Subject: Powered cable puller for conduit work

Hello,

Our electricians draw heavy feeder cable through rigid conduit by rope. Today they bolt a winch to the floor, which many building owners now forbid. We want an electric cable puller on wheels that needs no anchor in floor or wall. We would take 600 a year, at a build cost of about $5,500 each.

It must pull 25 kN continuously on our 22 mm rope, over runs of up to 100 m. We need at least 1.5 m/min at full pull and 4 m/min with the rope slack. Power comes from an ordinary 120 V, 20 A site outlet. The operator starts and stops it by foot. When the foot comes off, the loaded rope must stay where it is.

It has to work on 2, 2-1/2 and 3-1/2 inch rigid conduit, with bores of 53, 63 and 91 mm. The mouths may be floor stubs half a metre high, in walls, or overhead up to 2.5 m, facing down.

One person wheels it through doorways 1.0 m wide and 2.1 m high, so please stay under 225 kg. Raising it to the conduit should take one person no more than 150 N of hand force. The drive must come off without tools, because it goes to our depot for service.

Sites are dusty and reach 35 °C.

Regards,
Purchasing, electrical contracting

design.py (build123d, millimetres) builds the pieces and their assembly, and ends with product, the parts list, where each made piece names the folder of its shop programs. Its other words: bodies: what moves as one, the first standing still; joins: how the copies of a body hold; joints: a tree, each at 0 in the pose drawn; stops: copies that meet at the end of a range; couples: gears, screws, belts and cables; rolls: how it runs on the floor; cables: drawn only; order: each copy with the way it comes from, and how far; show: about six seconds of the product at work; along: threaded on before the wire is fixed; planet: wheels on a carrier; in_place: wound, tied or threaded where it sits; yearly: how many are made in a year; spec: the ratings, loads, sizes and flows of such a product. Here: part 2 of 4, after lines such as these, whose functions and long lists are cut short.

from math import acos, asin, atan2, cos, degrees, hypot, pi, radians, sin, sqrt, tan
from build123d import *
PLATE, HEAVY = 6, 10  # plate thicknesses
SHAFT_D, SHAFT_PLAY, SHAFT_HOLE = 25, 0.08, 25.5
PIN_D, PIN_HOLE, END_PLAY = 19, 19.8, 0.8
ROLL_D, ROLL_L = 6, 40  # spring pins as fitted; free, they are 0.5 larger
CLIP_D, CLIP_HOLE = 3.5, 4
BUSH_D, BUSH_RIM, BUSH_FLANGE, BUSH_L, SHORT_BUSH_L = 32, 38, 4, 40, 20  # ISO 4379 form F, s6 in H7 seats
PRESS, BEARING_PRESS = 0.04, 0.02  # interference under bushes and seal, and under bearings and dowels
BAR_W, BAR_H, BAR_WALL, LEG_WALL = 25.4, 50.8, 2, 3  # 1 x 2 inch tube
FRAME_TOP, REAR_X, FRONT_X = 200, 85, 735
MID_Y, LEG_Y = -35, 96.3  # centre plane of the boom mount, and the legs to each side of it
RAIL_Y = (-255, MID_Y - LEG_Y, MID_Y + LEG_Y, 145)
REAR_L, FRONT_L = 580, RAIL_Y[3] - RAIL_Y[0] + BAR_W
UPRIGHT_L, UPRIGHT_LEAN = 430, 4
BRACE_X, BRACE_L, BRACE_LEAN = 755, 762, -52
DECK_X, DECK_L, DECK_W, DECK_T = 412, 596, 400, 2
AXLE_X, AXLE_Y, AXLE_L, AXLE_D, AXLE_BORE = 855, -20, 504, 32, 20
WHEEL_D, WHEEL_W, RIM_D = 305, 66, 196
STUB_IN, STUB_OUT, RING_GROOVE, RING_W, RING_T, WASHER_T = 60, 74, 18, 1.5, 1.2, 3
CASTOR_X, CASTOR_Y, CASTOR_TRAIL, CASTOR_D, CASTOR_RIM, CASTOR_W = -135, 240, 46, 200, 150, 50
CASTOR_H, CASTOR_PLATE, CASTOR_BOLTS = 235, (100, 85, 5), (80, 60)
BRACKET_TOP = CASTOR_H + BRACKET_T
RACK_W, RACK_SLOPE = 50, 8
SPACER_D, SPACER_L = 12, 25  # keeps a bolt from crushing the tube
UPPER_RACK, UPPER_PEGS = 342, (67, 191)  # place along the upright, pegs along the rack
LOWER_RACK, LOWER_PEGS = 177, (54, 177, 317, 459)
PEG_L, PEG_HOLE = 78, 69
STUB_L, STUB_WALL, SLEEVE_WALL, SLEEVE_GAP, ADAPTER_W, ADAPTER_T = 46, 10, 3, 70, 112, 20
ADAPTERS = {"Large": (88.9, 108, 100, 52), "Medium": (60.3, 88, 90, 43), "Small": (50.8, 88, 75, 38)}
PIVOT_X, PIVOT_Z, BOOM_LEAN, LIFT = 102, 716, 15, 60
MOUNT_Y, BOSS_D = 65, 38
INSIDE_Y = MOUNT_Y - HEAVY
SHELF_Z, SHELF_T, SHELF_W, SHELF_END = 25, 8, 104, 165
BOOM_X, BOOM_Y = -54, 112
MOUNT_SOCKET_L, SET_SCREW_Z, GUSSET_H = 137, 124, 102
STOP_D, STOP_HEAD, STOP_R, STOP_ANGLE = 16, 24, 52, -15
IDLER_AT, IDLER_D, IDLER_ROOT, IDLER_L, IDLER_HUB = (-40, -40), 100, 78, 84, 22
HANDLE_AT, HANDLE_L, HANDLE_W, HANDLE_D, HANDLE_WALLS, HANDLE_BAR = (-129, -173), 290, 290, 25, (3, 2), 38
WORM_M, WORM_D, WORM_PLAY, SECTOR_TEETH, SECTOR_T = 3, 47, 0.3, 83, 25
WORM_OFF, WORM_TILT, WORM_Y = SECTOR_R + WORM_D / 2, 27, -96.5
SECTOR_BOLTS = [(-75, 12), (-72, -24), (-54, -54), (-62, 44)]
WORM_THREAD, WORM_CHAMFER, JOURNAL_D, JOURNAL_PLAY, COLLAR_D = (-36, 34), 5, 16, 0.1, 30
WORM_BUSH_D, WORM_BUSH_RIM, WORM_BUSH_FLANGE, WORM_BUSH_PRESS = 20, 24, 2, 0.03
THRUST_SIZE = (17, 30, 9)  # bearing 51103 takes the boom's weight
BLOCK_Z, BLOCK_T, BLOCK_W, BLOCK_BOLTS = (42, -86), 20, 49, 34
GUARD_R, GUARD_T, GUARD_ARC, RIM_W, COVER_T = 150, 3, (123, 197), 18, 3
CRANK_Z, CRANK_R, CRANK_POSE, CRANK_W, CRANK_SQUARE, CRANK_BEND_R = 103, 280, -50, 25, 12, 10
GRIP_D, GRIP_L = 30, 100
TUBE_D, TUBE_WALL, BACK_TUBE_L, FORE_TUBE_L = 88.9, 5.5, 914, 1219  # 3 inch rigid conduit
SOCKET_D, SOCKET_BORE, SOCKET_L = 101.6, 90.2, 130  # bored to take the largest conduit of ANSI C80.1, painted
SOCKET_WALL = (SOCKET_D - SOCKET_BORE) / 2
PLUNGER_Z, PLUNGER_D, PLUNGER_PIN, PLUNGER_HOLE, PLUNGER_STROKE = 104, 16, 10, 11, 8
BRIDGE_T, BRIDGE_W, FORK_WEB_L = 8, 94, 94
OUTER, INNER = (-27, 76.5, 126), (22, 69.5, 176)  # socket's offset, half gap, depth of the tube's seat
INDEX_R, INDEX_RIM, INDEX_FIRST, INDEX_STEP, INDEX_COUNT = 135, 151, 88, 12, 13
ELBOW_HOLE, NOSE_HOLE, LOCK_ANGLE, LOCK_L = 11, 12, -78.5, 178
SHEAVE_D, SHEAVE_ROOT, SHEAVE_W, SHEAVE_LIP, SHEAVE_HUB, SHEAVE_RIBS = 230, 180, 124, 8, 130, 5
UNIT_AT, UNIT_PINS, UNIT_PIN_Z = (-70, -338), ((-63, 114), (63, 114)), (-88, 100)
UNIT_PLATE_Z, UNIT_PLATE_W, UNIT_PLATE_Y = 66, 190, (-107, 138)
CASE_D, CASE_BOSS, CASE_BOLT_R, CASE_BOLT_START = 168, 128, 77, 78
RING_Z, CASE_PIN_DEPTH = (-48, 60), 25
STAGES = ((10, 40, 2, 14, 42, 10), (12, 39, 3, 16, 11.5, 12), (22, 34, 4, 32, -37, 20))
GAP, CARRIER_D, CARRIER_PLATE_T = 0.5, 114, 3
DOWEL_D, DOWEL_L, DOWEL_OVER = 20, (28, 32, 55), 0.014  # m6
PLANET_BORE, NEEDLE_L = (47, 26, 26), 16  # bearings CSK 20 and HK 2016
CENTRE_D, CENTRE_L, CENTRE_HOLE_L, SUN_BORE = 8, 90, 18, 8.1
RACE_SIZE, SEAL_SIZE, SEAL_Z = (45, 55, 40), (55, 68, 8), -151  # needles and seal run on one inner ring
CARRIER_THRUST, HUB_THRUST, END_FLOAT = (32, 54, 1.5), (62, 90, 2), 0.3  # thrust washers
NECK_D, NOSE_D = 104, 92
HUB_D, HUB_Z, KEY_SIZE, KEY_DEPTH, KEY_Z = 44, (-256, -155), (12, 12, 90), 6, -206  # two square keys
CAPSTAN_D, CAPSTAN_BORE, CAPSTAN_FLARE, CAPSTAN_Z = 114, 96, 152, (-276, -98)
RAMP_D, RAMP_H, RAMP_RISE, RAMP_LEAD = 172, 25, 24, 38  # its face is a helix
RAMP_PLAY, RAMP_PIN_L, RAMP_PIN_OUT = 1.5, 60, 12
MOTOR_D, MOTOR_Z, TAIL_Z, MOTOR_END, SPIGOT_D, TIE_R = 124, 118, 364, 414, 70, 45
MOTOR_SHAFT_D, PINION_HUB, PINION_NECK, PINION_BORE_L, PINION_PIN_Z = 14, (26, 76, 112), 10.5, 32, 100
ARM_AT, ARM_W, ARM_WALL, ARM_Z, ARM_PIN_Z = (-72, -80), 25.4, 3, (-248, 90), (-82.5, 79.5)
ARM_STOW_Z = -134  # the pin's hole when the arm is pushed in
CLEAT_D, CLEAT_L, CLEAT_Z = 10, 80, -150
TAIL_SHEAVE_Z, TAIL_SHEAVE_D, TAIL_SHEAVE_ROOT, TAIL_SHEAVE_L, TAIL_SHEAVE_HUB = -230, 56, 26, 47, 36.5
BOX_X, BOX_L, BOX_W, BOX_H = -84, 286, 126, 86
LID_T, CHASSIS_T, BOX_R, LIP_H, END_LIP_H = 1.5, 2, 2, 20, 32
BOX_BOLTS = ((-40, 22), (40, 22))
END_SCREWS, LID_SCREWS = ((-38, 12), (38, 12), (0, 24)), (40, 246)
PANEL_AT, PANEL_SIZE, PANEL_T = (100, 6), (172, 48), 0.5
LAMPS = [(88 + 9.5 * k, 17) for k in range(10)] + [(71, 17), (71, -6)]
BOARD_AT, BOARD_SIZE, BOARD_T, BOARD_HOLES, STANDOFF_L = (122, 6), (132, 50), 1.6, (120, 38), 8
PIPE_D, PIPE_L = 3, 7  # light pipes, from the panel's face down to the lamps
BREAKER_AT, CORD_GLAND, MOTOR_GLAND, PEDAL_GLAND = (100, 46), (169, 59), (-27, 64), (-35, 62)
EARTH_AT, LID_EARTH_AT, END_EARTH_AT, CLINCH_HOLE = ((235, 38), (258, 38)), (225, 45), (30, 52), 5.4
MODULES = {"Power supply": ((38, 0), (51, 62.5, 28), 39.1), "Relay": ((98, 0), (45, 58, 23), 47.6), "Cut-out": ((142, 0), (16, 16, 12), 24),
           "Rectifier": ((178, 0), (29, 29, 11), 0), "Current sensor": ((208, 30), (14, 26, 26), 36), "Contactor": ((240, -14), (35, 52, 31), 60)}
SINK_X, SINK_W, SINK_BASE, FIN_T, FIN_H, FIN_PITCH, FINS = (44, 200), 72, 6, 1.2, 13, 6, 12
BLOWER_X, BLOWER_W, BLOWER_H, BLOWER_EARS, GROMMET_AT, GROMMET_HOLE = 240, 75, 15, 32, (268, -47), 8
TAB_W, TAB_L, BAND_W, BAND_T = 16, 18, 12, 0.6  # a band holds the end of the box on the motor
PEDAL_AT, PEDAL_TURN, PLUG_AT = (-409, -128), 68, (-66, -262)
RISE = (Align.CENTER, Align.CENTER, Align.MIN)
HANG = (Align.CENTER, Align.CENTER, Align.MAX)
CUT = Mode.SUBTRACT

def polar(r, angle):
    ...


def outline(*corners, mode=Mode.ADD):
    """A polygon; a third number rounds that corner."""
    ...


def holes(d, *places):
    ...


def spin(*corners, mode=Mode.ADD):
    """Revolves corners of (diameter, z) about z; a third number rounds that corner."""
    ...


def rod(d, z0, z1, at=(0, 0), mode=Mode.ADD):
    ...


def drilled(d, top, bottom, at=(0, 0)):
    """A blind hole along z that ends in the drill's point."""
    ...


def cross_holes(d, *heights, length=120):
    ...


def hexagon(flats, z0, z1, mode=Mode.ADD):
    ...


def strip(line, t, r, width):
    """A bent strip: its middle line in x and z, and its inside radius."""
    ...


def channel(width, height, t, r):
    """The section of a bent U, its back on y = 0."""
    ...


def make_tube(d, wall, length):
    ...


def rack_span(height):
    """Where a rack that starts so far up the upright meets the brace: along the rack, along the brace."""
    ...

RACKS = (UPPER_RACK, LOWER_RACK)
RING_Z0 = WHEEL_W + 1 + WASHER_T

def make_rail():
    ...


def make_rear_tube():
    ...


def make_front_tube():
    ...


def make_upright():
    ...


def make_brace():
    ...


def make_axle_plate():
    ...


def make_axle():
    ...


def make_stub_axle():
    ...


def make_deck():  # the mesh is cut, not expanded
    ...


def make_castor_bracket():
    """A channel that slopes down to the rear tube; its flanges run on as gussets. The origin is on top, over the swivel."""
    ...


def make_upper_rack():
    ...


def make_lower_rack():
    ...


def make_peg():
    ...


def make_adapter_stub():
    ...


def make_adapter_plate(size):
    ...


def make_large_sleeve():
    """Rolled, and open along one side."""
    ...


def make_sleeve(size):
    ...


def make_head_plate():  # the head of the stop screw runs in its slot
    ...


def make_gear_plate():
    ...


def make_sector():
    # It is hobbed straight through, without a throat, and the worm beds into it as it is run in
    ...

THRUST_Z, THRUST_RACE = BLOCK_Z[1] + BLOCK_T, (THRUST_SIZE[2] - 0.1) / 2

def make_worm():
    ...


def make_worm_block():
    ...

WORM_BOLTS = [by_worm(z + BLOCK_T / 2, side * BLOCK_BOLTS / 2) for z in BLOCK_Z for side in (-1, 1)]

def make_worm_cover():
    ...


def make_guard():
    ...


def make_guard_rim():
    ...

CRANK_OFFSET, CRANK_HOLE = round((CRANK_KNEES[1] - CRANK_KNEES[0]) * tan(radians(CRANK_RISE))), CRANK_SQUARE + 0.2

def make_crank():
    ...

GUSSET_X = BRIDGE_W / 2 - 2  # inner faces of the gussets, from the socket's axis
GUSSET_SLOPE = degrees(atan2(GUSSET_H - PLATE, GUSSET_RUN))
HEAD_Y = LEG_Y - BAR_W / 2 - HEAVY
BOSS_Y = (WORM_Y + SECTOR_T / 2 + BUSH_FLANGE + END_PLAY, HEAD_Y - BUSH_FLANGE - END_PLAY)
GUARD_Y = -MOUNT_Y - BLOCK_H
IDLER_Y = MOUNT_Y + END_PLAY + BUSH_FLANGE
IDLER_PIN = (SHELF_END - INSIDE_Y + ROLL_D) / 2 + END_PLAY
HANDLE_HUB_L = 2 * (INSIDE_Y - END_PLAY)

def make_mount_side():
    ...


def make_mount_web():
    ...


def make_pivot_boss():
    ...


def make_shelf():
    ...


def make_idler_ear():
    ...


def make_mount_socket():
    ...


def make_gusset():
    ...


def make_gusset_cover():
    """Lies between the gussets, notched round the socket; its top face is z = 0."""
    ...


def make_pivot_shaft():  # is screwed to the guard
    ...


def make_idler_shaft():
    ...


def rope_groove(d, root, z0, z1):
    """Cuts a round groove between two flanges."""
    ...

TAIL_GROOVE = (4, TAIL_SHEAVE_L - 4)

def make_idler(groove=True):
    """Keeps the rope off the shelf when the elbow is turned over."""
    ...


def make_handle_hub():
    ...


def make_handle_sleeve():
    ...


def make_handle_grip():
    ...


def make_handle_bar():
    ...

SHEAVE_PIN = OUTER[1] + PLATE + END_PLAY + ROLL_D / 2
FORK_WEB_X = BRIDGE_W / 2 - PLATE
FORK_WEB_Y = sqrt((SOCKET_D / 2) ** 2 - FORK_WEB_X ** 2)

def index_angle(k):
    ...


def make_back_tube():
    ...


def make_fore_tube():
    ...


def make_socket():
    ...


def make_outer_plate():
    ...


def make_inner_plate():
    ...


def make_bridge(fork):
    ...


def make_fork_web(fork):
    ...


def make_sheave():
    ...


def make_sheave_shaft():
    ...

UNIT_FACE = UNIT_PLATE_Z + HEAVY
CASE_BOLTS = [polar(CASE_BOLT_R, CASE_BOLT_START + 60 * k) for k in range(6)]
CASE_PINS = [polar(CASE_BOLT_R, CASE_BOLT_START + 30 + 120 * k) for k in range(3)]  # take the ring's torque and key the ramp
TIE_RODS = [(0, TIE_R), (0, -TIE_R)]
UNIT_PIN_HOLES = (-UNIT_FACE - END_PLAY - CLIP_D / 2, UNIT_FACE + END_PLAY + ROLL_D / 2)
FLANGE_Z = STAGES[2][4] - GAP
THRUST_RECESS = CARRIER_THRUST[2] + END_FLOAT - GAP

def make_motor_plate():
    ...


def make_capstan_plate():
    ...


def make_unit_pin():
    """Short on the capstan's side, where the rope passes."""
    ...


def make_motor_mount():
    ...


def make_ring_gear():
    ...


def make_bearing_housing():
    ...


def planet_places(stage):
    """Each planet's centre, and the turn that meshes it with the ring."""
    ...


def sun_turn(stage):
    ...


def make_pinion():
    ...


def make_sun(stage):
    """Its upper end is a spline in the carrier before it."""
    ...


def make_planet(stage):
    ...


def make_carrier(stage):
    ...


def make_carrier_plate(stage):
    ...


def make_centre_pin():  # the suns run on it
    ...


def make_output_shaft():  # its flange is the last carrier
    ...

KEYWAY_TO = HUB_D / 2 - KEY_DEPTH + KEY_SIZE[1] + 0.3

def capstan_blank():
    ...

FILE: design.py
def make_capstan():
    with BuildPart() as p:
        add(capstan_blank())
        with Locations((0, 0, HUB_Z[0])):
            Box(2 * KEYWAY_TO, KEY_SIZE[0], HUB_Z[1] - HUB_Z[0], align=RISE, mode=CUT)
    return p.part


def make_capstan_washer():
    return make_tube(70, 24.5, PLATE)

def ramp_blank(stock=0):
    """The rope comes on along a flat land at -x; the helix then lifts it by more than its thickness, and ends in a step."""
    top, lip, neck, bore = RAMP_H + RAMP_RISE, -CAPSTAN_Z[1] - UNIT_FACE - RAMP_PLAY, NECK_D + 2 * RAMP_PLAY, CAPSTAN_D + 2 * RAMP_PLAY
    with BuildSketch(Plane.XZ) as section:
        outline((-50, RAMP_H), (-RAMP_D, RAMP_H), (-RAMP_D, top + 1), (-50, top + 1))
    helix = Helix(RAMP_LEAD, RAMP_RISE + 1, CAPSTAN_D / 2, lefthand=True).rotate(Axis.Z, 180)
    with BuildPart() as p:
        spin((neck, -stock), (RAMP_D, -stock), (RAMP_D - 2, top), (bore + 2, top), (bore, lip, 2), (neck + 1.5, lip))
        add(sweep(section.sketch, helix, is_frenet=True, mode=Mode.PRIVATE), mode=CUT)
        with BuildSketch(Plane.XZ):
            outline((-RAMP_D, RAMP_H), (-4, RAMP_H, 4), (0, top - 3, 4), (16, top + 1), (-RAMP_D, top + 1))
        extrude(amount=RAMP_D, mode=CUT)
    return p.part


def make_ramp():
    """Is driven onto the ends of three spring pins, so that no hole breaks its face; its lip lies behind the capstan."""
    with BuildPart() as p:
        add(ramp_blank())
        for x, y in CASE_PINS:
            drilled(ROLL_D, 0, RAMP_PIN_OUT + 2, (x, -y))
    return p.part


def make_arm():
    with BuildPart() as p:
        with BuildSketch(Plane.XY.offset(ARM_Z[0])):
            RectangleRounded(ARM_W, ARM_W, ARM_WALL + 1)
            RectangleRounded(ARM_W - 2 * ARM_WALL, ARM_W - 2 * ARM_WALL, 1, mode=CUT)
        extrude(amount=ARM_Z[1] - ARM_Z[0])
        cross_holes(ROLL_D, ARM_PIN_Z[1])
        cross_holes(6.4, ARM_PIN_Z[0], ARM_STOW_Z)
        cross_holes(10.2, TAIL_SHEAVE_Z)
        cross_holes(CLEAT_D + 0.2, CLEAT_Z)
        with Locations((0, ARM_W / 2, 0)):
            cross_holes(12.2, TAIL_SHEAVE_Z, length=ARM_W)
    return p.part


def make_cleat():
    """The rope's tail is tied off on it."""
    return make_pin(CLEAT_D, 0, CLEAT_L)


def make_tail_sheave(groove=True):
    with BuildPart() as p:
        spin((12.3, 0), (TAIL_SHEAVE_D, 0), (TAIL_SHEAVE_D, TAIL_SHEAVE_L, 1), (19, TAIL_SHEAVE_L), (19, TAIL_SHEAVE_HUB), (12.3, TAIL_SHEAVE_HUB))
        if groove:
            rope_groove(TAIL_SHEAVE_D, TAIL_SHEAVE_ROOT, *TAIL_GROOVE)
    return p.part


# Control box

INSIDE_W, INSIDE_H, END_X = BOX_W - 2 * LID_T, BOX_H - LID_T, BOX_L - CHASSIS_T
LID_SCREW_Z = 12
BOARD_POSTS = [(BOARD_AT[0] + i * BOARD_HOLES[0] / 2, BOARD_AT[1] + j * BOARD_HOLES[1] / 2) for i in (-1, 0, 1) for j in (-1, 1)]
UNIT_SCREWS = {name: [(x, y - span / 2), (x, y + span / 2)] for name, ((x, y), _, span) in MODULES.items()}
SUPPLY_SCREWS, MODULE_SCREWS = UNIT_SCREWS["Power supply"], UNIT_SCREWS["Relay"] + UNIT_SCREWS["Cut-out"]
MODULE_STUDS = UNIT_SCREWS["Current sensor"] + UNIT_SCREWS["Contactor"]
BLOWER_SCREWS = [(BLOWER_X + side * BLOWER_EARS, side * BLOWER_EARS) for side in (-1, 1)]
SINK_SCREWS = [*MODULE_SCREWS, MODULES["Rectifier"][0]]


def make_chassis():
    edge = CHASSIS_T + BOX_R + 2
    with BuildPart() as p:
        mid = CHASSIS_T / 2
        strip([(mid, INSIDE_H), (mid, mid), (END_X - mid, mid), (END_X - mid, END_LIP_H)], CHASSIS_T, BOX_R, INSIDE_W - 2 * edge)
        with BuildSketch(Plane.YZ.offset(edge)):
            channel(INSIDE_W, LIP_H, CHASSIS_T, BOX_R)
        extrude(amount=END_X - 2 * edge)
        with BuildSketch(Plane.YZ):
            with Locations((0, (INSIDE_H + edge) / 2)):
                RectangleRounded(INSIDE_W - 0.4, INSIDE_H - edge, BOX_R)
        extrude(amount=CHASSIS_T)
        for plane, d, places, depth in ((Plane.YZ, 6.6, BOX_BOLTS, CHASSIS_T), (Plane.YZ, 16.2, [PEDAL_GLAND], CHASSIS_T),
                                        (Plane.YZ.offset(END_X), CLINCH_HOLE, END_SCREWS, CHASSIS_T),
                                        (Plane.XY, 4.5, SINK_SCREWS, CHASSIS_T), (Plane.XY, 3.4, SUPPLY_SCREWS, CHASSIS_T),
                                        (Plane.XY, 4, [*EARTH_AT, *MODULE_STUDS], CHASSIS_T), (Plane.XY, CLINCH_HOLE, BLOWER_SCREWS, CHASSIS_T),
                                        (Plane.XY, GROMMET_HOLE, [GROMMET_AT], CHASSIS_T),
                                        (Plane.XZ, CLINCH_HOLE, [(x, LID_SCREW_Z) for x in LID_SCREWS], BOX_W)):
            with Locations(plane), Locations(*places):
                Cylinder(d / 2, 2 * depth, mode=CUT)
    return p.part


def sink_section():
    with BuildSketch() as section:
        Rectangle(SINK_W, SINK_BASE, align=(Align.CENTER, Align.MAX))
        with GridLocations(FIN_PITCH, 0, FINS, 1):
            Rectangle(FIN_T, SINK_BASE + FIN_H, align=(Align.CENTER, Align.MAX))
    return section.sketch


def make_heat_sink():  # under the chassis; with the blower along its fins, the 62 W of relay and rectifier warm it by 42 K
    with BuildPart() as p:
        extrude(Plane.YZ.offset(SINK_X[0]) * sink_section(), SINK_X[1] - SINK_X[0])
        for at in SINK_SCREWS:
            rod(4, 0, -SINK_BASE, at, CUT)
    return p.part


def make_box_end():
    """Its saddle stands on the motor, and a tab lies under the band."""
    w, crown = INSIDE_W / 2 - 0.2, BOX_X + MOTOR_D / 2
    root = crown + CHASSIS_T + BOX_R + 2
    with BuildPart() as p:
        with BuildSketch():
            outline((-w, 0), (-30, 0, 3), (-30, -32), (30, -32), (30, 0, 3), (w, 0), (w, INSIDE_H, BOX_R), (-w, INSIDE_H, BOX_R))
            holes(MOTOR_D, (0, BOX_X))
            holes(4.5, *END_SCREWS)
            holes(20.3, MOTOR_GLAND)
            holes(4, END_EARTH_AT)
            with Locations((0, root)):
                Rectangle(TAB_W + 4, 20, align=(Align.CENTER, Align.MAX), mode=CUT)
        extrude(amount=CHASSIS_T)
        with BuildSketch(Plane.YZ):
            outline((root, 0), (crown + CHASSIS_T, 0, BOX_R), (crown + CHASSIS_T, -TAB_L), (crown, -TAB_L),
                    (crown, CHASSIS_T, BOX_R + CHASSIS_T), (root, CHASSIS_T))
        extrude(amount=TAB_W / 2, both=True)
    return p.part


def make_lid():
    with BuildPart() as p:
        with BuildSketch(Plane((0, 0, BOX_H), x_dir=(0, -1, 0), z_dir=(1, 0, 0))):
            channel(BOX_W, BOX_H, LID_T, BOX_R)
        extrude(amount=BOX_L)
        top, side = Plane.XY.offset(BOX_H), Plane.XZ.offset(-BOX_W / 2)
        for plane, d, places, depth in ((top, PIPE_D, LAMPS, LID_T), (top, 4.2, BOARD_POSTS, LID_T), (side, 20.3, [CORD_GLAND], LID_T),
                                        (side, 12.2, [BREAKER_AT], LID_T), (Plane.XZ.offset(BOX_W / 2), 4, [LID_EARTH_AT], LID_T),
                                        (Plane.XZ, 4.5, [(x, LID_SCREW_Z) for x in LID_SCREWS], BOX_W)):
            with Locations(plane), Locations(*places):
                Cylinder(d / 2, 2 * depth, mode=CUT)
    return p.part


def make_switch_guard():
    with BuildPart() as p:
        with BuildSketch(Plane.YZ):
            channel(34, 28, CHASSIS_T, BOX_R)
        extrude(amount=26, both=True)
        fillet(p.edges().filter_by(Axis.Y).group_by(Axis.Z)[-1], 14)
        rod(12.2, 0, CHASSIS_T, mode=CUT)
    return p.part


def make_panel():
    with BuildPart() as p:
        with BuildSketch():
            with Locations(PANEL_AT):
                RectangleRounded(*PANEL_SIZE, 3)
            holes(PIPE_D + 0.3, *LAMPS)
        extrude(amount=PANEL_T)
    return p.part


def make_board():
    with BuildPart() as p:
        with BuildSketch():
            with Locations(BOARD_AT):
                Rectangle(*BOARD_SIZE)
            holes(3.2, *BOARD_POSTS)
        extrude(amount=BOARD_T)
    return p.part


# Bought parts

HEX = {4: (7, 2.8, 3.2), 6: (10, 4, 5.2), 8: (13, 5.3, 6.8), 10: (16, 6.4, 8.4), 12: (18, 7.5, 10.8), 16: (24, 10, 14.8), 20: (30, 12.5, 18)}  # flats, head, nut


def make_bolt(d, length):
    with BuildPart() as p:
        rod(d, 0, -length)
        hexagon(HEX[d][0], 0, HEX[d][1])
    return p.part


def make_screw(d, length, head, height, key, rounded=0.5):
    with BuildPart() as p:
        spin((0, -length), (d, -length), (d, 0), (head, 0), (head, height, rounded), (0, height))
        hexagon(key, height / 2, height, CUT)
    return p.part


def make_flat_screw(length):
    with BuildPart() as p:
        spin((0, -length), (8, -length), (8, -4.96), (17.92, 0), (0, 0))
        hexagon(5, -3, 0, CUT)
    return p.part


def make_set_screw():
    with BuildPart() as p:
        rod(10, 0, -25)
        hexagon(5, -5, 0, CUT)
    return p.part


def make_shoulder_screw():
    with BuildPart() as p:
        spin((0, -16), (10, -16), (10, 0), (12, 0), (12, 60), (18, 60), (18, 68, 1), (0, 68))
        hexagon(6, 63, 68, CUT)
    return p.part


def make_nut(d, lock=False, flats=None, height=None):
    flats, height = flats or HEX[d][0], height or HEX[d][2]
    with BuildPart() as p:
        hexagon(flats, 0, height)
        if lock:
            rod(0.9 * flats, height, height + max(1.8, 0.3 * d))
        rod(d, 0, 2 * height, mode=CUT)
    return p.part


def make_clinch_nut():
    with BuildPart() as p:
        spin((4, -0.9), (CLINCH_HOLE, -0.9), (CLINCH_HOLE, 0), (7.9, 0), (7.9, 2), (4, 2))
    return p.part


def make_ring(bore, d, height):
    return make_tube(d, (d - bore) / 2, height)


def make_pin(d, z0, z1):
    with BuildPart() as p:
        rod(d, z0, z1)
    return p.part


def make_dowel(stage):
    top = STAGES[stage][3] + GAP + CARRIER_PLATE_T
    return make_pin(DOWEL_D + DOWEL_OVER, top - DOWEL_L[stage], top)

def make_bush(length, bore=SHAFT_D, d=BUSH_D + PRESS, rim=BUSH_RIM, flange=BUSH_FLANGE):
    with BuildPart() as p:
        spin((bore, flange), (rim, flange), (rim, 0), (d, 0), (d, flange - length), (bore, flange - length))
    return p.part


def make_race():
    """Chamfered where the seal goes on."""
    bore, d, length = RACE_SIZE
    with BuildPart() as p:
        spin((bore, 0), (d - 2, 0), (d, 3), (d, length), (bore, length))
    return p.part


def make_circlip():
    with BuildPart() as p:
        add(make_ring(RING_GROOVE, 25, RING_T))
        with Locations((12, 0, 0)):
            Box(8, 3, 2 * RING_T, mode=CUT)
    return p.part

def make_hitch_clip():
    over = (PIN_D + CLIP_D) / 2
    with BuildPart() as p:
        with BuildLine():
            FilletPolyline((-30, 0), (56, 0), (56, 24), (36, 24), (18, 5), (6, over), (-6, over), (-16, 6), (-29, 14), radius=8)
        with BuildSketch(Plane.YZ.offset(-30)):
            Circle(CLIP_D / 2)
        sweep()
    return p.part


def pull_ring(d, z):
    with Locations((0, 0, z + d / 2)):
        Torus(d / 2, 1.2, rotation=(90, 0, 0))


def make_detent_pin(d, length):  # the sprung ball near its tip, which keeps it in, is left out
    with BuildPart() as p:
        spin((0, -length), (d - 2, -length), (d, 1 - length), (d, 0), (d + 6, 0), (d + 6, 8, 1), (0, 8))
        pull_ring(26, 6)
    return p.part


def make_plunger_body():
    with BuildPart() as p:
        rod(PLUNGER_D, 0, -SOCKET_WALL)
        hexagon(19, 0, 14)
        rod(PLUNGER_PIN + 0.1, -SOCKET_WALL, 14, mode=CUT)
    return p.part


def make_plunger_pin():
    with BuildPart() as p:
        rod(PLUNGER_PIN, -13, 21)
        pull_ring(24, 18)
    return p.part


def make_tyre(d, rim, width, grooves):
    with BuildPart() as p:
        spin((rim, 3 - width / 2), (rim + 16, -width / 2), (d, -width / 2, 8), (d, width / 2, 8), (rim + 16, width / 2), (rim, width / 2 - 3))
        for k in range(grooves):
            z = 8 * (k - (grooves - 1) / 2)
            spin((d - 4, z - 1), (d + 1, z - 1), (d + 1, z + 1), (d - 4, z + 1), mode=CUT)
    return p.part


def make_wheel(rim, width, bore, spokes):
    w = width / 2
    with BuildPart() as p:
        spin((bore, -w), (44, -w), (44, -4), (rim - 16, -4), (rim - 12, 3 - w), (rim, 3 - w),
             (rim, w - 3), (rim - 12, w - 3), (rim - 16, 4), (44, 4), (44, w), (bore, w))
        with PolarLocations(rim / 4 + 8, spokes, 10):
            Box(rim / 2 - 26, 5, width - 14)
    return p.part


FORK_Y = CASTOR_W / 2 + 0.5


def make_castor_plate():
    with BuildPart() as p:
        with BuildSketch():
            RectangleRounded(*CASTOR_PLATE[:2], 8)
            with GridLocations(*CASTOR_BOLTS, 2, 2):
                Circle(5.5, mode=CUT)
        extrude(amount=-CASTOR_PLATE[2])
        rod(70, 0, -13)
        rod(20, 0, -26)
    return p.part


def make_castor_fork():
    """With its axle and the rocker pedal of the brake; the origin is on the swivel, at the axle's height."""
    top = CASTOR_H - CASTOR_D / 2 - 13.2
    with BuildPart() as p:
        rod(72, top, top - 12)
        with BuildSketch(Plane.XZ.offset(FORK_Y), Plane.XZ.offset(-FORK_Y - 4)):
            outline((-22, top - 6), (-CASTOR_TRAIL - 18, -16, 12), (-CASTOR_TRAIL + 36, -16, 14), (30, top - 6))
            holes(9, (-CASTOR_TRAIL + 16, 38))
        extrude(amount=4)
        rod(20.1, top, top - 13, mode=CUT)
        with Locations(Location((-CASTOR_TRAIL, 0, 0), (90, 0, 0))):
            Cylinder(6, 2 * FORK_Y + 8)
        with BuildSketch(Plane.XZ.offset(FORK_Y + 4)):
            with Locations((-CASTOR_TRAIL, 0)):
                RegularPolygon(11, 6)
        extrude(amount=12)
        with BuildSketch(Plane.XZ.offset(FORK_Y + 4)):
            outline((-CASTOR_TRAIL - 24, 12), (-CASTOR_TRAIL - 14, -14, 8), (-CASTOR_TRAIL + 36, -14, 8), (-CASTOR_TRAIL + 40, 14))
        extrude(amount=3)
        with BuildSketch(Plane((-CASTOR_TRAIL, -FORK_Y - 4, 12), z_dir=(-0.05, 0, 1), x_dir=(1, 0, 0.05))):
            outline((-55, 0), (-55, -34, 3), (10, -12), (100, -34, 3), (100, 0))
        extrude(amount=3)
    return p.part


def make_grip():
    with BuildPart() as p:
        spin((12.1, 2.1), (GRIP_D, 2.1, 3), (GRIP_D, GRIP_L, 3), (GRIP_D - 8, GRIP_L), (GRIP_D - 8, GRIP_L - 16), (12.1, GRIP_L - 16))
    return p.part


def make_grip_spindle():
    neck = GRIP_L - 15.9
    with BuildPart() as p:
        spin((0, -HEAVY), (10, -HEAVY), (10, 0), (16, 0), (16, 2), (12, 2), (12, neck), (18, neck), (18, neck + 8), (0, neck + 8))
        hexagon(6, neck + 3, neck + 8, CUT)
    return p.part


def make_key():
    with BuildPart() as p:
        with BuildSketch():
            SlotOverall(KEY_SIZE[2], KEY_SIZE[0])
        extrude(amount=KEY_SIZE[1])
    return p.part


def make_motor():
    with BuildPart() as p:
        rod(MOTOR_D, MOTOR_Z, TAIL_Z)
        rod(SPIGOT_D, MOTOR_Z - 3, MOTOR_Z)
        rod(MOTOR_SHAFT_D + 0.1, MOTOR_Z - 3, MOTOR_Z + 60, mode=CUT)
        for at in TIE_RODS:
            rod(6.6, MOTOR_Z, TAIL_Z, at, CUT)
    return p.part


BRUSH_Z, BRUSH_D, BRUSH_R = TAIL_Z + 20, 28, (MOTOR_D / 2 - 10, MOTOR_D / 2 + 1)


def make_motor_tail():
    with BuildPart() as p:
        spin((0, TAIL_Z), (MOTOR_D + 2, TAIL_Z), (MOTOR_D + 2, MOTOR_END, 3), (0, MOTOR_END))
        with BuildSketch(Plane.XY.offset(MOTOR_END)):
            for side in (1, -1):
                SlotArc(Edge.make_three_point_arc(*[polar(side * 26, angle) for angle in (25, 90, 155)]), 6)
            with Locations((TIE_R + 3, 0), (-TIE_R - 3, 0)):
                Circle(4)
            with Locations(*TIE_RODS):
                Circle(10)
        extrude(amount=-8, mode=CUT)
        for at in TIE_RODS:
            rod(6.6, TAIL_Z, MOTOR_END, at, CUT)
        with Locations((MOTOR_D / 2, 0, BRUSH_Z), (-MOTOR_D / 2, 0, BRUSH_Z)):
            Cylinder(BRUSH_D / 2, 20, rotation=(0, 90, 0), mode=CUT)
    return p.part


def make_motor_shaft():  # cross-drilled for the pinion
    with BuildPart() as p:
        rod(MOTOR_SHAFT_D - 0.02, MOTOR_Z - 34, MOTOR_Z + 59.9)
        cross_holes(4, PINION_PIN_Z)
    return p.part


SUPPLY_TAPS = [(0, y - MODULES["Power supply"][0][1]) for _, y in SUPPLY_SCREWS]


def make_power_supply():
    with BuildPart() as p:
        Box(*MODULES["Power supply"][1], align=RISE)
        for at in SUPPLY_TAPS:
            rod(3, 0, 6, at, CUT)
    return p.part


def make_module(name):
    _, size, span = MODULES[name]
    with BuildPart() as p:
        Box(*size, align=RISE)
        Box(12, span + 10, 3, align=RISE)
        for y in {-span / 2, span / 2}:
            rod(4.5, 0, size[2], (0, y), CUT)
            if span:
                with Locations((0, y, 3)):
                    Box(10, 12, size[2], align=RISE, mode=CUT)
    return p.part


def make_blower():
    """Draws air from the motor's side and blows it toward -x."""
    with BuildPart() as p:
        with BuildSketch():
            with Locations((BLOWER_X, 0)):
                RectangleRounded(BLOWER_W, BLOWER_W, 4)
            holes(4.5, *BLOWER_SCREWS)
        extrude(amount=-BLOWER_H)
        rod(50, -2, -BLOWER_H, (BLOWER_X, 0), CUT)
        with Locations((BLOWER_X - BLOWER_W / 2, 0, -BLOWER_H / 2)):
            Box(BLOWER_W, 50, BLOWER_H - 4, mode=CUT)
    return p.part


def make_grommet():
    rim, top = GROMMET_HOLE + 4, CHASSIS_T + 2
    with BuildPart() as p:
        spin((4, -2), (rim, -2, 1), (rim, 0), (GROMMET_HOLE, 0), (GROMMET_HOLE, CHASSIS_T), (rim, CHASSIS_T), (rim, top, 1), (4, top))
    return p.part


def make_light_pipe():  # the ribs that grip in the lid are left out
    with BuildPart() as p:
        spin((0, -PIPE_L), (PIPE_D, -PIPE_L), (PIPE_D, 0), (PIPE_D + 1.5, 0), (PIPE_D + 1.5, 1.2, 1), (0, 1.2))
    return p.part


def make_band():
    """Round the motor and over the tab, which lies toward +y."""
    r, corner = MOTOR_D / 2, (TAB_W / 2, MOTOR_D / 2 + CHASSIS_T)
    x, y = polar(r, degrees(atan2(corner[1], corner[0]) - acos(r / hypot(*corner))))
    with BuildSketch() as inside:
        with BuildLine():
            Polyline((x, y), corner, (-corner[0], corner[1]), (-x, y))
            ThreePointArc((-x, y), (0, -r), (x, y))
        make_face()
    with BuildPart() as p:
        extrude(offset(inside.sketch, BAND_T, mode=Mode.PRIVATE) - inside.sketch, BAND_W)
        with PolarLocations(r + 4.2, 1, 140), Locations(Location((0, 0, BAND_W / 2), (90, 0, 0))):
            Box(8, BAND_W, 16)
            Cylinder(3.5, 26)
    return p.part


def make_breaker():
    with BuildPart() as p:
        Box(44, 19, 40, align=HANG)
        rod(12, 0, 10)
        with Locations(Location((0, 0, 8), (0, 10, 0))):
            Cone(2, 3, 15, align=RISE)
    return p.part


def make_gland(d, flats, bore):
    with BuildPart() as p:
        spin((bore, -8), (d, -8), (d, 0), (d - 1, 0), (d - 1, 6), (d + 5, 6), (d + 5, 25, 4), (bore, 25))
        hexagon(flats, 0, 3.5)
        rod(bore, 0, 4, mode=CUT)
    return p.part


def make_plug():
    """NEMA 5-20P, lying on its side, its pins toward +x."""
    with BuildPart() as p:
        for x, width, height in ((-12, 14, 14), (18, 34, 26), (36, 34, 26)):
            with BuildSketch(Plane.YZ.offset(x)):
                RectangleRounded(width, height, 5)
        loft(ruled=True)
    return p.part


def make_plug_pins():
    with BuildPart() as p:
        with BuildSketch(Plane.YZ.offset(36)):
            with Locations((-6.4, 4)):
                Rectangle(1.5, 6.4)
            with Locations((6.4, 4)):
                Rectangle(6.4, 1.5)
            with Locations((0, -7)):
                Circle(2.4)
        extrude(amount=18)
        with Locations((36.5, 0, 0)):
            Box(1, 20, 20)
    return p.part


def make_pedal():
    with BuildPart() as p:
        with BuildSketch():
            RectangleRounded(84, 70, 6)
        extrude(amount=18)
        split(bisect_by=Plane((38, 0, 18)).rotated((0, -4, 0)), keep=Keep.BOTTOM)
    return p.part


def make_treadle():
    with BuildPart() as p:
        with BuildSketch(Plane.XZ):
            outline((-46, 8), (45, 8), (45, 24, 4), (-46, 34, 8))
        extrude(amount=38, both=True)
        with Locations((0, 0, 18)):
            Box(86, 71, 12, align=HANG, mode=CUT)
        with Locations(*[(x, 0, 29.2 - 0.11 * x) for x in range(-30, 26, 6)]):
            Box(2, 64, 2, mode=CUT)
    return p.part


# Places

def near(y, x=0, z=0):
    """Stands a piece on the plane y, its z toward the viewer and its y up."""
    return Pos(x, y, z) * Rot(90, 0, 0)


def far(y, x=0, z=0):
    return Pos(x, y, z) * Rot(-90, 0, 0)


def web_places(fork):
    return [Pos(x, side * (fork[1] + FORK_WEB_Y) / 2, 0) * BACK_X for side in (-1, 1) for x in (-FORK_WEB_X, BRIDGE_W / 2)]


FLIP, ALONG_X, BACK_X = Rot(180, 0, 0), Rot(0, 90, 0), Rot(0, -90, 0)
LEG_OUT, RAIL_Z = LEG_Y + BAR_W / 2, FRAME_TOP - BAR_H / 2
HEAD = Pos(PIVOT_X, MID_Y, PIVOT_Z)
MOUNT = HEAD * Rot(0, BOOM_LEAN, 0)
SEAT = MOUNT * Pos(BOOM_X, BOOM_Y, SHELF_Z + SHELF_T)
WORM = MOUNT * Rot(0, WORM_TILT - 90, 0) * Pos(-WORM_OFF, WORM_Y, 0)
CRANK = WORM * Rot(0, 0, CRANK_POSE)
GRIP = CRANK * Pos(CRANK_R, 0, CRANK_Z + CRANK_OFFSET + HEAVY)
ELBOW = SEAT * Pos(-OUTER[0], 0, BACK_TUBE_L + OUTER[2])
FOREARM = ELBOW * Rot(0, LOCK_ANGLE - index_angle(ELBOW_HOLE), 0)
NOSE = FOREARM * Pos(INNER[0] + OUTER[0], 0, -INNER[2] - FORE_TUBE_L - OUTER[2]) * Rot(0, 180, 0)
TIP = NOSE * Rot(0, LOCK_ANGLE - index_angle(NOSE_HOLE), 0)
JOINTS = (ELBOW, NOSE)
FORKS = ((ELBOW, OUTER), (NOSE, OUTER), (FOREARM, INNER), (TIP, INNER))
SEATS = [place * Pos(fork[0], 0, -fork[2]) for place, fork in FORKS]
PLUNGERS = [seat * near(-SOCKET_D / 2, 0, -PLUNGER_Z) for seat in SEATS]
LOCKS = [place * far(OUTER[1] + PLATE, *polar(INDEX_R, index_angle(k))) for place, k in zip(JOINTS, (ELBOW_HOLE, NOSE_HOLE))]
STOP = MOUNT * far(MOUNT_Y, *polar(STOP_R, STOP_ANGLE))
IDLER = MOUNT * far(IDLER_Y, *IDLER_AT)
IDLER_SHAFT = MOUNT * far((SHELF_END + INSIDE_Y) / 2, *IDLER_AT)
TO_CASE = (UNIT_AT[0] - HANDLE_AT[0], HANDLE_AT[1] - UNIT_AT[1])
HANDLE_LEAN = degrees(asin((CASE_D - HANDLE_D) / 2 / hypot(*TO_CASE)) - atan2(*TO_CASE))  # it rests on the gearbox
HANDLE = MOUNT * Pos(HANDLE_AT[0], 0, HANDLE_AT[1]) * Rot(0, HANDLE_LEAN, 0)
UNIT = MOUNT * near(0, *UNIT_AT)
PINION = UNIT * Rot(0, 0, sun_turn(0))
ARM = UNIT * Pos(*ARM_AT) * Rot(0, 0, 90)
ARM_PIN, TAIL_SHEAVE = ARM * far(ARM_W / 2, 0, ARM_PIN_Z[0]), ARM * far(ARM_W / 2, 0, TAIL_SHEAVE_Z)
BOX = UNIT * Pos(BOX_X, 0, UNIT_FACE) * BACK_X
BREAKER = BOX * far(INSIDE_W / 2, *BREAKER_AT)
GLANDS = [(BOX * far(BOX_W / 2, *CORD_GLAND), LID_T), (BOX * Pos(BOX_L, *MOTOR_GLAND) * ALONG_X, CHASSIS_T)]
SMALL_GLAND = BOX * Pos(0, *PEDAL_GLAND) * BACK_X
EARTHS = [*[(BOX * Pos(*at), CHASSIS_T) for at in EARTH_AT], (BOX * far(-BOX_W / 2, *LID_EARTH_AT), LID_T),
          (BOX * Pos(BOX_L, *END_EARTH_AT) * BACK_X, CHASSIS_T)]
BOX_SCREWS = [*[(BOX * Pos(BOX_L, *at) * ALONG_X, CHASSIS_T) for at in END_SCREWS],
              *[(BOX * place(side * BOX_W / 2, x, LID_SCREW_Z), LID_T) for place, side in ((near, -1), (far, 1)) for x in LID_SCREWS]]
BOX_NUTS = [place * Pos(0, 0, -wall - CHASSIS_T) * FLIP for place, wall in BOX_SCREWS] + [BOX * Pos(*at, CHASSIS_T) for at in BLOWER_SCREWS]
BOARD_Z = BOX_H - STANDOFF_L - BOARD_T
AXLE_ENDS = [place(AXLE_Y + side * AXLE_L / 2, AXLE_X, WHEEL_D / 2) for place, side in ((near, -1), (far, 1))]
WHEELS = [end * Pos(0, 0, (WHEEL_W + 1) / 2) for end in AXLE_ENDS]
CASTORS = [Pos(CASTOR_X, side * CASTOR_Y, 0) for side in (-1, 1)]
CASTOR_WHEELS = [castor * near(0, -CASTOR_TRAIL, CASTOR_D / 2) for castor in CASTORS]
CASTOR_HOLES = [castor * Pos(i * CASTOR_BOLTS[0] / 2, j * CASTOR_BOLTS[1] / 2, 0) for castor in CASTORS for i in (-1, 1) for j in (-1, 1)]
UPRIGHTS = [Pos(REAR_X, y, FRAME_TOP) * Rot(0, UPRIGHT_LEAN, 0) for y in RAIL_Y[1:3]]
BRACES = [Pos(BRACE_X, y, FRAME_TOP) * Rot(0, BRACE_LEAN, 0) for y in RAIL_Y[1:3]]
RACK_PLACES = [UPRIGHTS[0] * Pos(0, 0, height) * Rot(0, RACK_SLOPE - UPRIGHT_LEAN, 0) * near(-BAR_W / 2) for height in RACKS]
RACK_BOLTS = [place * Pos(x, 0, PLATE) for place, height in zip(RACK_PLACES, RACKS) for x in (0, rack_span(height)[0])]
PEGS = [place * Pos(x, 0, PLATE) for place, pegs in zip(RACK_PLACES, (UPPER_PEGS, LOWER_PEGS)) for x in pegs]
# Each adapter hangs on a peg and leans with its foot on the deck.
HUNG = [peg * Rot(0, 0, RACK_SLOPE + degrees(acos((peg.position.Z - FRAME_TOP - DECK_T - foot) / drop)))
        for peg, (_, _, drop, foot) in zip(PEGS[3:], ADAPTERS.values())]
SLEEVES = [place * Pos(0, -drop, STUB_L + ADAPTER_T) for place, (_, _, drop, _) in zip(HUNG, ADAPTERS.values())]
PLANETS = [[UNIT * Pos(*at, STAGES[stage][4]) * Rot(0, 0, turn) for at, turn in planet_places(stage)] for stage in range(3)]
PEDAL = Pos(*PEDAL_AT) * Rot(0, 0, PEDAL_TURN)
PLUG = Pos(*PLUG_AT, BRACKET_TOP + 13) * Rot(0, 0, -90)

if __name__ == "__main__":
    rail, upright, brace, axle_plate, stub_axle = make_rail(), make_upright(), make_brace(), make_axle_plate(), make_stub_axle()
    bracket, peg, adapter_stub, mount_side, gusset = make_castor_bracket(), make_peg(), make_adapter_stub(), make_mount_side(), make_gusset()
    block, socket, outer_plate, inner_plate = make_worm_block(), make_socket(), make_outer_plate(), make_inner_plate()
    outer_web, inner_web, sheave, sheave_shaft = make_fork_web(OUTER), make_fork_web(INNER), make_sheave(), make_sheave_shaft()
    planets, unit_pin, clip = [make_planet(stage) for stage in range(3)], make_unit_pin(), make_hitch_clip()

    bush, worm_bush = make_bush(BUSH_L), make_bush(BLOCK_T, JOURNAL_D, WORM_BUSH_D, WORM_BUSH_RIM, WORM_BUSH_FLANGE)
    roll_pin, washer10 = make_pin(ROLL_D, -ROLL_L / 2, ROLL_L / 2), make_ring(10.5, 20, 2)
    needles, pan_screw = make_ring(DOWEL_D + 0.06, PLANET_BORE[1], NEEDLE_L), make_screw(3, 6, 5.6, 2.4, 2, 1.2)
    buttons = {length: make_screw(4, length, 7.6, 2.2, 2.5, 2) for length in (8, 12, 20)}

    nut8, nut10, gland = make_nut(8, lock=True), make_nut(10, lock=True), make_gland(20, 24, 12)
    wheel, tyre = make_wheel(RIM_D, WHEEL_W, PIN_D + 0.2, 8), make_tyre(WHEEL_D, RIM_D, WHEEL_W, 6)
    castor_wheel, castor_tyre = make_wheel(CASTOR_RIM, CASTOR_W, 12.1, 6), make_tyre(CASTOR_D, CASTOR_RIM, CASTOR_W, 0)
    assembly = Compound(children=[
        *[Pos(REAR_X, y, RAIL_Z) * ALONG_X * rail for y in RAIL_Y],  # Rail
        far(-REAR_L / 2, REAR_X - BAR_W / 2, RAIL_Z) * Rot(0, 0, 90) * make_rear_tube(),  # Rear tube-1
        far(RAIL_Y[0] - BAR_W / 2, FRONT_X + BAR_W / 2, RAIL_Z) * Rot(0, 0, 90) * make_front_tube(),  # Front tube-1
        *[place * upright for place in UPRIGHTS],  # Upright
        *[place * brace for place in BRACES],  # Brace
        *[near(y + HEAVY / 2, AXLE_X, WHEEL_D / 2) * axle_plate for y in RAIL_Y[:3]],  # Axle plate
        AXLE_ENDS[0] * FLIP * make_axle(),  # Axle-1
        *[end * stub_axle for end in AXLE_ENDS],  # Stub axle
        Pos(DECK_X, (RAIL_Y[0] + RAIL_Y[3]) / 2, FRAME_TOP) * make_deck(),  # Deck-1
        *[castor * Pos(0, 0, BRACKET_TOP) * bracket for castor in CASTORS],  # Castor bracket
        HEAD * near(LEG_OUT - BAR_W) * make_head_plate(),  # Head plate-1
        HEAD * near(-LEG_OUT) * make_gear_plate(),  # Gear plate-1
        *[place * wheel for place in WHEELS],  # Wheel
        *[place * tyre for place in WHEELS],  # Tyre
        *[end * Pos(0, 0, RING_Z0 - WASHER_T) * make_ring(21, 37, WASHER_T) for end in AXLE_ENDS],  # Wheel washer
        *[end * Pos(0, 0, RING_Z0) * make_circlip() for end in AXLE_ENDS],  # Circlip
        *[castor * Pos(0, 0, CASTOR_H) * make_castor_plate() for castor in CASTORS],  # Castor plate
        *[castor * Pos(0, 0, CASTOR_D / 2) * make_castor_fork() for castor in CASTORS],  # Castor fork
        *[place * castor_wheel for place in CASTOR_WHEELS],  # Castor wheel
        *[place * castor_tyre for place in CASTOR_WHEELS],  # Castor tyre
        *[place * Pos(0, 0, CASTOR_H - CASTOR_PLATE[2]) * FLIP * make_bolt(10, 25) for place in CASTOR_HOLES],  # Castor bolt
        *[place * Pos(0, 0, BRACKET_TOP) * nut10 for place in CASTOR_HOLES],  # Castor nut
        RACK_PLACES[0] * make_upper_rack(),  # Upper rack-1
        RACK_PLACES[1] * make_lower_rack(),  # Lower rack-1
        *[place * Pos(0, 0, (PEG_L - PLATE) / 2) * Rot(0, 0, 90) * peg for place in PEGS],  # Peg
        *[place * make_bolt(8, 45) for place in RACK_BOLTS],  # Rack bolt
        *[place * Pos(0, 0, -PLATE - LEG_WALL) * FLIP * make_ring(8.4, SPACER_D, SPACER_L) for place in RACK_BOLTS],  # Rack spacer
        *[place * Pos(0, 0, -PLATE - LEG_WALL - SPACER_L) * FLIP * nut8 for place in RACK_BOLTS],  # Rack nut
        *[place * Rot(0, 0, 90) * adapter_stub for place in HUNG],  # Adapter stub
        HUNG[0] * Pos(0, 0, STUB_L) * make_adapter_plate("Large"),  # Large adapter plate-1
        HUNG[1] * Pos(0, 0, STUB_L) * make_adapter_plate("Medium"),  # Medium adapter plate-1
        HUNG[2] * Pos(0, 0, STUB_L) * make_adapter_plate("Small"),  # Small adapter plate-1
        SLEEVES[0] * Rot(0, 0, SLEEVE_GAP / 2 - 90) * make_large_sleeve(),  # Large sleeve-1
        SLEEVES[1] * make_sleeve("Medium"),  # Medium sleeve-1
        SLEEVES[2] * make_sleeve("Small"),  # Small sleeve-1
        *[place * Pos(0, 0, PEG_HOLE) * FLIP * clip for place in PEGS[3:]],  # Hitch clip

        *[MOUNT * near(y) * mount_side for y in (-INSIDE_Y, MOUNT_Y)],  # Mount side
        MOUNT * make_mount_web(),  # Mount web-1
        MOUNT * far(BOSS_Y[0]) * make_pivot_boss(),  # Pivot boss-1
        STOP * make_screw(STOP_D, 35, STOP_HEAD, 16, 14),  # Stop screw-1
        STOP * Pos(0, 0, -HEAVY) * FLIP * make_nut(STOP_D, lock=True),  # Stop nut-1
        MOUNT * Pos(BOOM_X, 0, SHELF_Z) * make_shelf(),  # Shelf-1
        MOUNT * near(SHELF_END) * make_idler_ear(),  # Idler ear-1
        SEAT * make_mount_socket(),  # Mount socket-1
        *[SEAT * Pos(x, -BOOM_Y - MOUNT_Y, 0) * Plane.YZ.location * gusset for x in (-GUSSET_X - PLATE, GUSSET_X)],  # Gusset
        SEAT * Pos(0, -BOOM_Y - MOUNT_Y, PLATE) * Rot(GUSSET_SLOPE, 0, 0) * make_gusset_cover(),  # Gusset cover-1
        SEAT * near(-TUBE_D / 2 - 20, 0, SET_SCREW_Z) * make_set_screw(),  # Set screw-1
        SEAT * near(-SOCKET_D / 2, 0, SET_SCREW_Z) * make_nut(10),  # Set screw nut-1
        MOUNT * near(GUARD_Y) * make_pivot_shaft(),  # Pivot shaft-1
        HEAD * near(HEAD_Y) * make_bush(SHORT_BUSH_L),  # Short bush-1
        HEAD * far(SECTOR_T - LEG_OUT) * bush,  # Bush-1
        *[IDLER * place * bush for place in (FLIP, Pos(0, 0, IDLER_L))],  # Bush
        *[joint * place * bush for joint in JOINTS for place in (near(-SHEAVE_HUB / 2), far(SHEAVE_HUB / 2))],  # Bush
        IDLER * make_idler(),  # Idler-1
        IDLER_SHAFT * make_idler_shaft(),  # Idler shaft-1
        *[IDLER_SHAFT * near(0, 0, side * IDLER_PIN) * roll_pin for side in (-1, 1)],  # Roll pin
        *[joint * Pos(0, side * SHEAVE_PIN, 0) * ALONG_X * roll_pin for joint in JOINTS for side in (-1, 1)],  # Roll pin
        *[UNIT * Pos(*at, UNIT_PIN_HOLES[1]) * ALONG_X * roll_pin for at in UNIT_PINS],  # Roll pin
        ARM * near(0, 0, ARM_PIN_Z[1]) * roll_pin,  # Roll pin-9
        HANDLE * far(-HANDLE_HUB_L / 2) * make_handle_hub(),  # Handle hub-1
        HANDLE * far(-INSIDE_Y) * make_handle_sleeve(),  # Handle sleeve-1
        HANDLE * Pos(-HANDLE_D / 2 - HEAVY, 0, 0) * Plane.YZ.location * make_handle_bar(),  # Handle bar-1
        HANDLE * far(-HANDLE_W / 2, 0, -HANDLE_L) * make_handle_grip(),  # Handle grip-1
        HANDLE * near(-MOUNT_Y) * make_screw(12, 150, 18, 12, 10),  # Handle screw-1
        HANDLE * far(MOUNT_Y) * make_nut(12, lock=True),  # Handle nut-1

        HEAD * near(SECTOR_T - LEG_OUT) * make_sector(),  # Sector-1
        *[HEAD * near(-LEG_OUT - HEAVY, *at) * make_bolt(10, 25) for at in SECTOR_BOLTS],  # Sector bolt
        CRANK * make_worm(),  # Worm-1
        *[WORM * Pos(0, 0, z) * block for z in BLOCK_Z],  # Worm block
        *[WORM * Pos(0, 0, z) * FLIP * worm_bush for z in BLOCK_Z],  # Worm bush
        WORM * Pos(0, 0, THRUST_Z) * make_ring(THRUST_SIZE[0] + 1, THRUST_SIZE[1], THRUST_RACE),  # Thrust bearing seat-1
        WORM * Pos(0, 0, THRUST_Z + THRUST_SIZE[2]) * FLIP * make_ring(*THRUST_SIZE[:2], THRUST_RACE),  # Thrust bearing race-1
        MOUNT * near(GUARD_Y) * make_guard(),  # Guard-1
        MOUNT * near(GUARD_Y + RIM_W) * Rot(0, 0, GUARD_ARC[0]) * make_guard_rim(),  # Guard rim-1
        MOUNT * near(GUARD_Y - GUARD_T) * make_worm_cover(),  # Worm cover-1
        *[MOUNT * near(GUARD_Y - GUARD_T - COVER_T, *at) * make_bolt(8, 90) for at in WORM_BOLTS],  # Worm bolt
        *[MOUNT * far(-INSIDE_Y, *at) * nut8 for at in WORM_BOLTS],  # Worm nut
        MOUNT * near(GUARD_Y - GUARD_T) * washer10,  # Pivot washer-1
        MOUNT * near(GUARD_Y - GUARD_T - 2) * make_screw(10, 20, 17.5, 5.5, 6, 4),  # Pivot screw-1
        CRANK * Pos(0, 0, CRANK_Z) * make_crank(),  # Crank-1
        CRANK * Pos(0, 0, CRANK_Z + HEAVY) * washer10,  # Crank washer-1
        CRANK * Pos(0, 0, CRANK_Z + HEAVY + 2) * nut10,  # Crank nut-1
        GRIP * make_grip_spindle(),  # Grip spindle-1
        GRIP * make_grip(),  # Grip-1

        SEAT * make_back_tube(),  # Back tube-1
        SEATS[2] * FLIP * make_fore_tube(),  # Fore tube-1
        *[joint * near(y) * outer_plate for joint in JOINTS for y in (-OUTER[1], OUTER[1] + PLATE)],  # Outer plate
        *[fork * near(y) * inner_plate for fork in (FOREARM, TIP) for y in (-INNER[1], INNER[1] + PLATE)],  # Inner plate
        *[seat * make_bridge(OUTER) for seat in SEATS[:2]],  # Outer bridge
        *[seat * make_bridge(INNER) for seat in SEATS[2:]],  # Inner bridge
        *[seat * Pos(0, 0, -SOCKET_L) * socket for seat in SEATS],  # Socket
        *[seat * place * outer_web for seat in SEATS[:2] for place in web_places(OUTER)],  # Outer web
        *[seat * place * inner_web for seat in SEATS[2:] for place in web_places(INNER)],  # Inner web
        *[place * make_plunger_body() for place in PLUNGERS],  # Plunger
        *[place * Rot(0, 0, 90) * make_plunger_pin() for place in PLUNGERS],  # Plunger pin
        *[joint * near(0) * Rot(0, 0, turn) * sheave for joint, turn in zip(JOINTS, (8, 54))],  # Sheave
        *[joint * near(0) * Rot(0, 0, 90) * sheave_shaft for joint in JOINTS],  # Sheave shaft
        *[place * make_detent_pin(PIN_D, LOCK_L) for place in LOCKS],  # Lock pin

        UNIT * Pos(0, 0, UNIT_PLATE_Z) * make_motor_plate(),  # Motor plate-1
        UNIT * Pos(0, 0, -UNIT_FACE) * make_capstan_plate(),  # Capstan plate-1
        *[UNIT * Pos(*at) * Rot(0, 0, 90) * unit_pin for at in UNIT_PINS],  # Unit pin
        *[UNIT * Pos(*at, UNIT_PIN_HOLES[0]) * place * clip for at, place in zip(UNIT_PINS, (Rot(0, 180, 0), Pos()))],  # Hitch clip
        UNIT * make_motor_mount(),  # Motor mount-1
        UNIT * make_ring_gear(),  # Ring gear-1
        UNIT * make_bearing_housing(),  # Bearing housing-1
        *[UNIT * Pos(*at, UNIT_FACE) * make_flat_screw(35) for at in CASE_BOLTS],  # Mount screw
        *[UNIT * Pos(*at, UNIT_FACE - ROLL_L / 2) * roll_pin for at in CASE_PINS],  # Case pin
        *[UNIT * Pos(*at, -UNIT_FACE) * FLIP * make_flat_screw(45) for at in CASE_BOLTS],  # Housing screw
        *[UNIT * Pos(*at, -UNIT_FACE - RAMP_PIN_OUT) * make_pin(ROLL_D, 0, RAMP_PIN_L) for at in CASE_PINS],  # Ramp pin
        UNIT * Pos(0, 0, RING_Z[1] + THRUST_RECESS) * FLIP * make_ring(*CARRIER_THRUST),  # Carrier washer-1
        PINION * make_pinion(),  # Pinion-1
        PINION * near(0, 0, PINION_PIN_Z) * make_pin(4, -13, 13),  # Pinion pin-1
        UNIT * Pos(0, 0, STAGES[1][4]) * Rot(0, 0, sun_turn(1)) * make_sun(1),  # Second sun-1
        UNIT * Pos(0, 0, STAGES[2][4]) * Rot(0, 0, sun_turn(2)) * make_sun(2),  # Third sun-1
        *[place * planets[0] for place in PLANETS[0]],  # First planet
        *[place * planets[1] for place in PLANETS[1]],  # Second planet
        *[place * planets[2] for place in PLANETS[2]],  # Third planet
        *[place * make_ring(DOWEL_D, 33, STAGES[0][3]) for place in PLANETS[0]],  # Clutch inner
        *[place * make_ring(33.1, PLANET_BORE[0], STAGES[0][3]) for place in PLANETS[0]],  # Clutch outer
        *[place * needles for place in PLANETS[1]],  # Planet bearing
        *[place * Pos(0, 0, z) * needles for place in PLANETS[2] for z in (0, NEEDLE_L)],  # Planet bearing
        *[place * make_dowel(0) for place in PLANETS[0]],  # First dowel
        *[place * make_dowel(1) for place in PLANETS[1]],  # Second dowel
        *[place * make_dowel(2) for place in PLANETS[2]],  # Third dowel
        UNIT * Pos(0, 0, STAGES[0][4] - GAP) * make_carrier(0),  # First carrier-1
        UNIT * Pos(0, 0, STAGES[1][4] - GAP) * make_carrier(1),  # Second carrier-1
        UNIT * Pos(0, 0, sum(STAGES[0][3:5]) + GAP) * make_carrier_plate(0),  # First carrier plate-1
        UNIT * Pos(0, 0, sum(STAGES[1][3:5]) + GAP) * make_carrier_plate(1),  # Second carrier plate-1
        UNIT * Pos(0, 0, sum(STAGES[2][3:5]) + GAP) * make_carrier_plate(2),  # Third carrier plate-1
        UNIT * Pos(0, 0, FLANGE_Z - 14 + CENTRE_L / 2) * make_centre_pin(),  # Centre pin-1
        UNIT * make_output_shaft(),  # Output shaft-1
